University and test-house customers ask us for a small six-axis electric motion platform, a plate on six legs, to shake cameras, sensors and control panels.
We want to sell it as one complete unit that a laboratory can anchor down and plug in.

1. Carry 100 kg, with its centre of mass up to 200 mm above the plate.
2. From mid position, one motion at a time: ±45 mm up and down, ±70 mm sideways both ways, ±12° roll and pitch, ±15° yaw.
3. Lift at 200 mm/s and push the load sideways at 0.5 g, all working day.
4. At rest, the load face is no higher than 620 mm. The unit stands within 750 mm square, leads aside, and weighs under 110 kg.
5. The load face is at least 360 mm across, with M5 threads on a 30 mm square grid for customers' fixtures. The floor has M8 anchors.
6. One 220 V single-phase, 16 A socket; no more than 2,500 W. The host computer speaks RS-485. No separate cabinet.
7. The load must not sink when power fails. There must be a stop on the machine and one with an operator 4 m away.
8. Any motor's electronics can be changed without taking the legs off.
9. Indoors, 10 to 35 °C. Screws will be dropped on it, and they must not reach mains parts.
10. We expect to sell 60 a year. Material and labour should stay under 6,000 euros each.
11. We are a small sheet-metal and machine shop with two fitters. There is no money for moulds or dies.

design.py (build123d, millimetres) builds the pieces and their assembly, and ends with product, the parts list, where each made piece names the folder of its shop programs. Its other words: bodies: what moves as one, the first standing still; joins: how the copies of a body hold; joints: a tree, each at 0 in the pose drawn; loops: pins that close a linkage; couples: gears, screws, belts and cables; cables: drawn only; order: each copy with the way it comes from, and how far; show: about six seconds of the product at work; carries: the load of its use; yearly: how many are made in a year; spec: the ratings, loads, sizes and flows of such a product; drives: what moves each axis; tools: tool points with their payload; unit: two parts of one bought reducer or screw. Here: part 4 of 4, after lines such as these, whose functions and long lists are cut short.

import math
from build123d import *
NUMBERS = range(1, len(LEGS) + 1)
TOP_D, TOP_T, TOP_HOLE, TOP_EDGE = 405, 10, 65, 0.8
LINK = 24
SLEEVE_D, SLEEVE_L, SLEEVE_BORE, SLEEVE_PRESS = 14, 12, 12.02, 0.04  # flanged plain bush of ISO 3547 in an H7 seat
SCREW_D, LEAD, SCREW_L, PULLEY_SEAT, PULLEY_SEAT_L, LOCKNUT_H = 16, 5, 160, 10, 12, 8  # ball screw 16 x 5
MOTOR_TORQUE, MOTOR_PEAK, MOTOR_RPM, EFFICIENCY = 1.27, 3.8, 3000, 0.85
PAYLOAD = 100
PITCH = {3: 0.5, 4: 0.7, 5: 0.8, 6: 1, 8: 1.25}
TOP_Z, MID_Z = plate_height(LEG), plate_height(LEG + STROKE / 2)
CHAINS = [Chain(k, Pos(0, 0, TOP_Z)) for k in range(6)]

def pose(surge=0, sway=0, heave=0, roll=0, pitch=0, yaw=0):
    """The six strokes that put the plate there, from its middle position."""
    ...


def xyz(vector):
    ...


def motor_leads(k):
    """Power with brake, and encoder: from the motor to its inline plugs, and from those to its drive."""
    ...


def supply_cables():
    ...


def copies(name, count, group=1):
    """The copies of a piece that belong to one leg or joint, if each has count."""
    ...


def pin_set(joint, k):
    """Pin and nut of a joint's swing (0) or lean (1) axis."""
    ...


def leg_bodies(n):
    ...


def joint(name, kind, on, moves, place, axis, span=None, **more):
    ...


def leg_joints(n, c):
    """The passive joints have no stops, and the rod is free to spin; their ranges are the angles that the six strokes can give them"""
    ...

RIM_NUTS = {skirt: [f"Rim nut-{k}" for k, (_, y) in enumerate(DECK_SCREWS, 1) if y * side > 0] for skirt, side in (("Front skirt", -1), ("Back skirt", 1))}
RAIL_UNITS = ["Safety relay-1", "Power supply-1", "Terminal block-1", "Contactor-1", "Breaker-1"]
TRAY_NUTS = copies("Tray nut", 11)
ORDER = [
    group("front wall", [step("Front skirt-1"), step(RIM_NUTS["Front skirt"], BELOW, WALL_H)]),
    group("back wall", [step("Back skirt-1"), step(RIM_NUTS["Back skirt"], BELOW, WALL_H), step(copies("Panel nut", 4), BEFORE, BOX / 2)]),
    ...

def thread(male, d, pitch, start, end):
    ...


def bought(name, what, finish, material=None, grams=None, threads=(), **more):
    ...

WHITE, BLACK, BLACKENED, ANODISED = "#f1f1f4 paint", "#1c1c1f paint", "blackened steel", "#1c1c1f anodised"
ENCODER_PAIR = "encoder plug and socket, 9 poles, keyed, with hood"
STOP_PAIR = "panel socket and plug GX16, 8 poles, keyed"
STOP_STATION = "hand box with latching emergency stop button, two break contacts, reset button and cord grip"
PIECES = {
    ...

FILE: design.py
    **bought("Stop socket", STOP_PAIR, "chrome", "brass", 13, [thread(True, 16, 1, 0, -11)]), **bought("Stop plug", STOP_PAIR, "chrome", "brass", 18),
    **bought("Stop station", STOP_STATION, "yellow plastic", "PC V0", 190), **bought("Station knob", STOP_STATION, "red plastic", "PA6-GF30 V0", 12),
    **bought("Socket nut", "panel nut M16 x 1", "chrome", "brass", 3, [thread(False, 16, 1, 0, 3)]),
    **bought("Cord gland", "cable gland M20 x 1.5 with saddle clamp", "chrome", "brass", 55, [thread(True, 20, 1.5, 0, -10)]),
    **bought("Cord gland nut", "gland lock nut M20 x 1.5", "chrome", "brass", 6, [thread(False, 20, 1.5, 0, 4)]),
    **bought("Mains plug", "earthed mains plug 250 V 16 A", "black plastic", "PVC", 50),
    **bought("Power plug", "motor plug and socket, 6 poles, keyed, 250 V 9 A", "#ece8da plastic", "PA6 V0", 10),
    **bought("Encoder plug", ENCODER_PAIR, "#ece8da plastic", "PA6 V0", 7), **bought("Plug hood", ENCODER_PAIR, "black plastic", "PA6 V0", 4),
    **bought("Grommet", "open cable grommet for a 36 hole in 6 plate", "black rubber", "rubber EPDM", 3),
    **bought("Slot grommet", "edge grommet strip for 6 plate, cut to the slot", "black rubber", "rubber EPDM", 8),
    **bought("Drag chain", "drag chain 50 x 17.5 inside, radius 55, 17 links of 25, snap-open, with dividers", "black plastic", "PA6-GF30", 260),
    **bought("Chain bracket", "end bracket for drag chain 50 x 17.5, with strain relief clamp", "black plastic", "PA6-GF30", 25),
    **bought("Shelf tie", "cable tie 4 x 150", "black plastic", "PA6", 0.7), **bought("Lead clip", "cable clip 22, for an M4 screw", "black plastic", "PA6", 2),
    **bought("Lead marker", "cable marker sleeve for a 6 mm lead", "yellow plastic", "PVC", 0.4),
    **bought("Warning sign", "self-adhesive sign 120 x 50 x 1, printed: Plate can sink. Keep clear of plate and load until the legs are fully in or the plate is propped", "yellow plastic", "PVC", 8),
    **bought("Cable tie", "cable tie 4 x 100", "white plastic", "PA6", 0.5), **bought("Earth lug", "ring terminal M5 for 2.5 mm2", "zinc steel", "copper", 2),
    **bought("Guide screw", "shoulder screw DIN 923 M5 x 2.5", "zinc steel", "steel", 4, [thread(True, 5, PITCH[5], 0, -7)]),
    **bought("Hanger sleeve", "spacer sleeve 6 x 4.2 x 5", "zinc steel", "steel"),
    **{name: {"bought": size, "finish": BLACKENED} for name, size in {
        "Foot screw": "ISO10642 M6x16", "Frame screw": "ISO10642 M6x16", "Deck screw": "ISO10642 M6x12", "Earth screw": "ISO10642 M5x16", "Fork screw": "ISO10642 M4x12",
        **dict.fromkeys(("Bracket screw", "Front cap screw", "Drawer stop screw"), "ISO4762 M6x20"),
        "Rear cap screw": "ISO4762 M6x35", "Cover screw": "ISO4762 M4x30", "Motor screw": "ISO4762 M5x16", "Pulley screw": "ISO7380 M4x10",
        "Tip screw": "ISO7380 M5x12", "Pulley set screw": "ISO4026 M4x6", "Piston set screw": "ISO4026 M4x6", "Rod set screw": "ISO4026 M5x5"}.items()},
    **{name: {"bought": size, "finish": "zinc steel"} for name, size in {
        "Pin nut": "ISO7040 M8", **dict.fromkeys(("Rim nut", "Foot nut", "Drawer stop nut"), "CLINCH M6"),
        **dict.fromkeys(("Filter nut", "Panel nut", "Tray nut", "Drive nut", "Baffle nut"), "CLINCH M4"),
        "Earth stud": "STUD M5x16", "Earth nut": "ISO7040 M5", "Standoff": "STANDOFF M3x10", "Chain standoff": "STANDOFF M4x8", "Chain stud": "STUD M4x10", "Chain nut": "ISO10511 M4",
        **dict.fromkeys(("Panel screw", "Tray screw", "Lid screw", "Baffle screw", "Rail screw", "Shelf screw", "Clip screw"), "ISO7380 M4x6"),
        **dict.fromkeys(("Tray bar screw", "Chain screw", "Hanger screw"), "ISO7380 M4x10"),
        "Filter screw": "ISO4762 M4x6", "Drive screw": "ISO4762 M4x8", "Board screw": "ISO4762 M3x6", "Fan screw": "TAPPING 5.5x13"}.items()},
}

PRESSED_IN = {"Floor-1": [*copies("Foot nut", 12), *copies("Filter nut", 2), *copies("Earth stud", 3)], "Front skirt-1": RIM_NUTS["Front skirt"],
              "Back skirt-1": RIM_NUTS["Back skirt"] + copies("Panel nut", 4), "Back panel-1": ["Earth stud-4"], "Cable shelf-1": copies("Chain stud", 4),
              "Tray-1": [*TRAY_NUTS, *copies("Drive nut", 12), *copies("Standoff", 6), *copies("Chain standoff", 4), "Drawer stop nut-1", "Earth stud-5"],
              **{f"Fan baffle-{n}": copies("Baffle nut", 2, n) for n in (1, 2, 3)}}
WELDED_TO = {"Corner plate-1": ["Packer-1", "Packer-2", "Beam-1", "Front skirt-1"], "Side plate-1": ["Packer-3", "Beam-2", "Front skirt-1", "Back skirt-1"],
             "Corner plate-2": ["Packer-4", "Packer-5", "Beam-1", "Back skirt-1"]}
JOINS = [
    ["Front skirt-1", "Floor-1", "weld"], ["Back skirt-1", "Floor-1", "weld"], ["Front skirt-1", "Back skirt-1", "weld"],  # MIG, stitched from inside; the wall seams are ground flush
    *[[f"Post-{k + 1}", other, "weld"] for k in range(4) for other in ("Floor-1", f"Beam-{k // 2 + 1}")], *[[plate, other, "weld"] for plate, others in WELDED_TO.items() for other in others],
    *[[runner, "Floor-1", "weld"] for runner in copies("Runner", 2)],
    *[[fastener, sheet, "press"] for sheet, fasteners in PRESSED_IN.items() for fastener in fasteners],
    *[[grommet, "Deck-1", "snap"] for grommet in (*copies("Grommet", 2), "Slot grommet-1")], *[[unit, "Rail-1", "clamp"] for unit in RAIL_UNITS],
    *[[tie, "Cable shelf-1", "linked"] for tie in copies("Shelf tie", 2)], *[["Drag chain-1", bracket, "linked"] for bracket in copies("Chain bracket", 2)],
    *[[bush, f"Link-{n}", "press"] for n in range(1, 13) for bush in copies("Pivot bush", 4, n)],
    *[[f"{part}-{n}", f"Front cap-{n}", "press"] for n in NUMBERS for part in ("Rod bush", "Wiper")],
    *[[buffer, f"{cap}-{n}", "glue"] for n in NUMBERS for buffer, cap in zip(copies("Buffer", 2, n), ("Rear cap", "Front cap"))],
    *[[sign, wall, "glue"] for sign, wall in zip(copies("Warning sign", 4), ("Front skirt-1", "Front skirt-1", "Back skirt-1", "Back panel-1"))],
]
THRUST = 2 * math.pi * EFFICIENCY / (LEAD / 1000)  # newtons in the rod for each newton metre of the motor

product = {
    "name": "Six-axis electric Stewart motion platform",
    "yearly": 60,
    "pieces": PIECES,
    "bodies": {
        "frame": ["Floor-1"],
        "plate": ["Top plate-1", *copies("Pivot bracket", 6, 2), *copies("Bracket screw", 24, 2), *[copy for n in NUMBERS for copy in pin_set(n + 6, 0)]],
        **{name: members for n in NUMBERS for name, members in leg_bodies(n).items()},
    },
    "joins": JOINS,
    "joints": [*[j for n, c in enumerate(CHAINS, 1) for j in leg_joints(n, c)], joint("upper swing 1", "hinge", "upper link 1", "plate", CHAINS[0].head, CHAINS[0].head_pin, [-45, 50])],
    "loops": [{"between": [f"upper link {n}", "plate"], "at": xyz(c.head + c.head_pin * side * (LINK - SLEEVE_L) / 2), "axis": xyz(c.head_pin)} for n, c in enumerate(CHAINS[1:], 2) for side in (-1, 1)],
    "couples": [couple for n in NUMBERS for couple in (
        {"follows": f"screw {n}", "drive": f"leg {n}.slide", "ratio": -360 / LEAD, "between": [f"Ball screw-{n}", f"Ball nut-{n}"], "unit": True},
        {"follows": f"motor {n}", "drive": f"screw {n}", "between": [f"Motor pulley-{n}", f"Screw pulley-{n}"], "belt": f"Belt-{n}"})],
    # The controller keeps the plate within 80 mm sideways, 50 up and down, 15 degrees of tilt and 20 of yaw from its middle position, and each drive keeps its own travel limits.
    # After a belt or battery is changed, the drives find zero on the rear buffers, at 10 mm/s and a third of the rated torque; none enables while its encoder reports a lost count.
    "drives": [{"joint": f"leg {n}.slide", "by": [f"Motor case-{n}", f"Motor rotor-{n}"], "rated": round(MOTOR_TORQUE * THRUST - 5, -1), "peak": round(MOTOR_PEAK * THRUST - 5, -1),
                "speed": MOTOR_RPM / 60 * LEAD, "brake": True} for n in NUMBERS],
    "tools": [{"on": "Top plate-1", "at": [0, 0, TOP_Z + TOP_T], "payload_kg": PAYLOAD}],
    "carries": [{"on": ["Top plate-1"], "newtons": PAYLOAD * 9.81}],
    # Mains, 220 V 16 A: cord 3 x 1.5 mm2, main switch, line filter, drag chain, breaker; then the 24 V supply, and the contactor, terminal block and six drives (2.4 A each).
    # 24 V 4 A from the supply: safety relay (0.1 A) and controller board (0.2 A); the board switches three fans (0.13 A each).
    # Stop: the button on the panel and the one on the hand box lie in series in both channels of the safety relay, by the 5 mm yellow cables.
    # The relay closes again only when the hand box's reset button is pressed and let go, and only if the contactor's mirror contact shows that it has dropped.
    # Its contacts: two feed STO 1 and STO 2 of all drives, and with STO 1 their brake supply (0.3 A each), by the 4 mm yellow chain; one feeds the contactor's coil (0.2 A); one tells the board.
    # Motor n: drive n (8.4 A peak) by the 6 mm lead, 4 x 0.5 mm2 with its earth.
    # Brake n: drive n's own brake output, by a pair in that lead; it drops on STO and on any alarm of that drive.
    # Encoder n: 5 V, serial data and 3.6 V from drive n's battery, which keeps the count of turns without mains, by the 5 mm lead.
    # CANopen: from the board along the grey chain of drives. Host: RS-485 from the panel socket to the board.
    # Earth, on masked bare metal, one wire to each lug: the cord to the floor's first stud, its second stud to the terminal block, its third to the deck;
    # from the terminal block to rail, tray, panel, drives and motors. The screws of lid and shelf seat on bare metal.
    "cables": [lead for k in range(6) for lead in motor_leads(k)] + supply_cables(),
    "order": ORDER,
    "show": [{"move": move, "seconds": 0.6} for move in (
        pose(heave=50), pose(roll=15), pose(roll=-15), pose(pitch=15), pose(pitch=-15), pose(yaw=20), pose(yaw=-20), pose(surge=75), pose(sway=75), pose(heave=TOP_Z - MID_Z))],
    "spec": {"grams": 95000, "volts": 220, "watts": 2500},
}
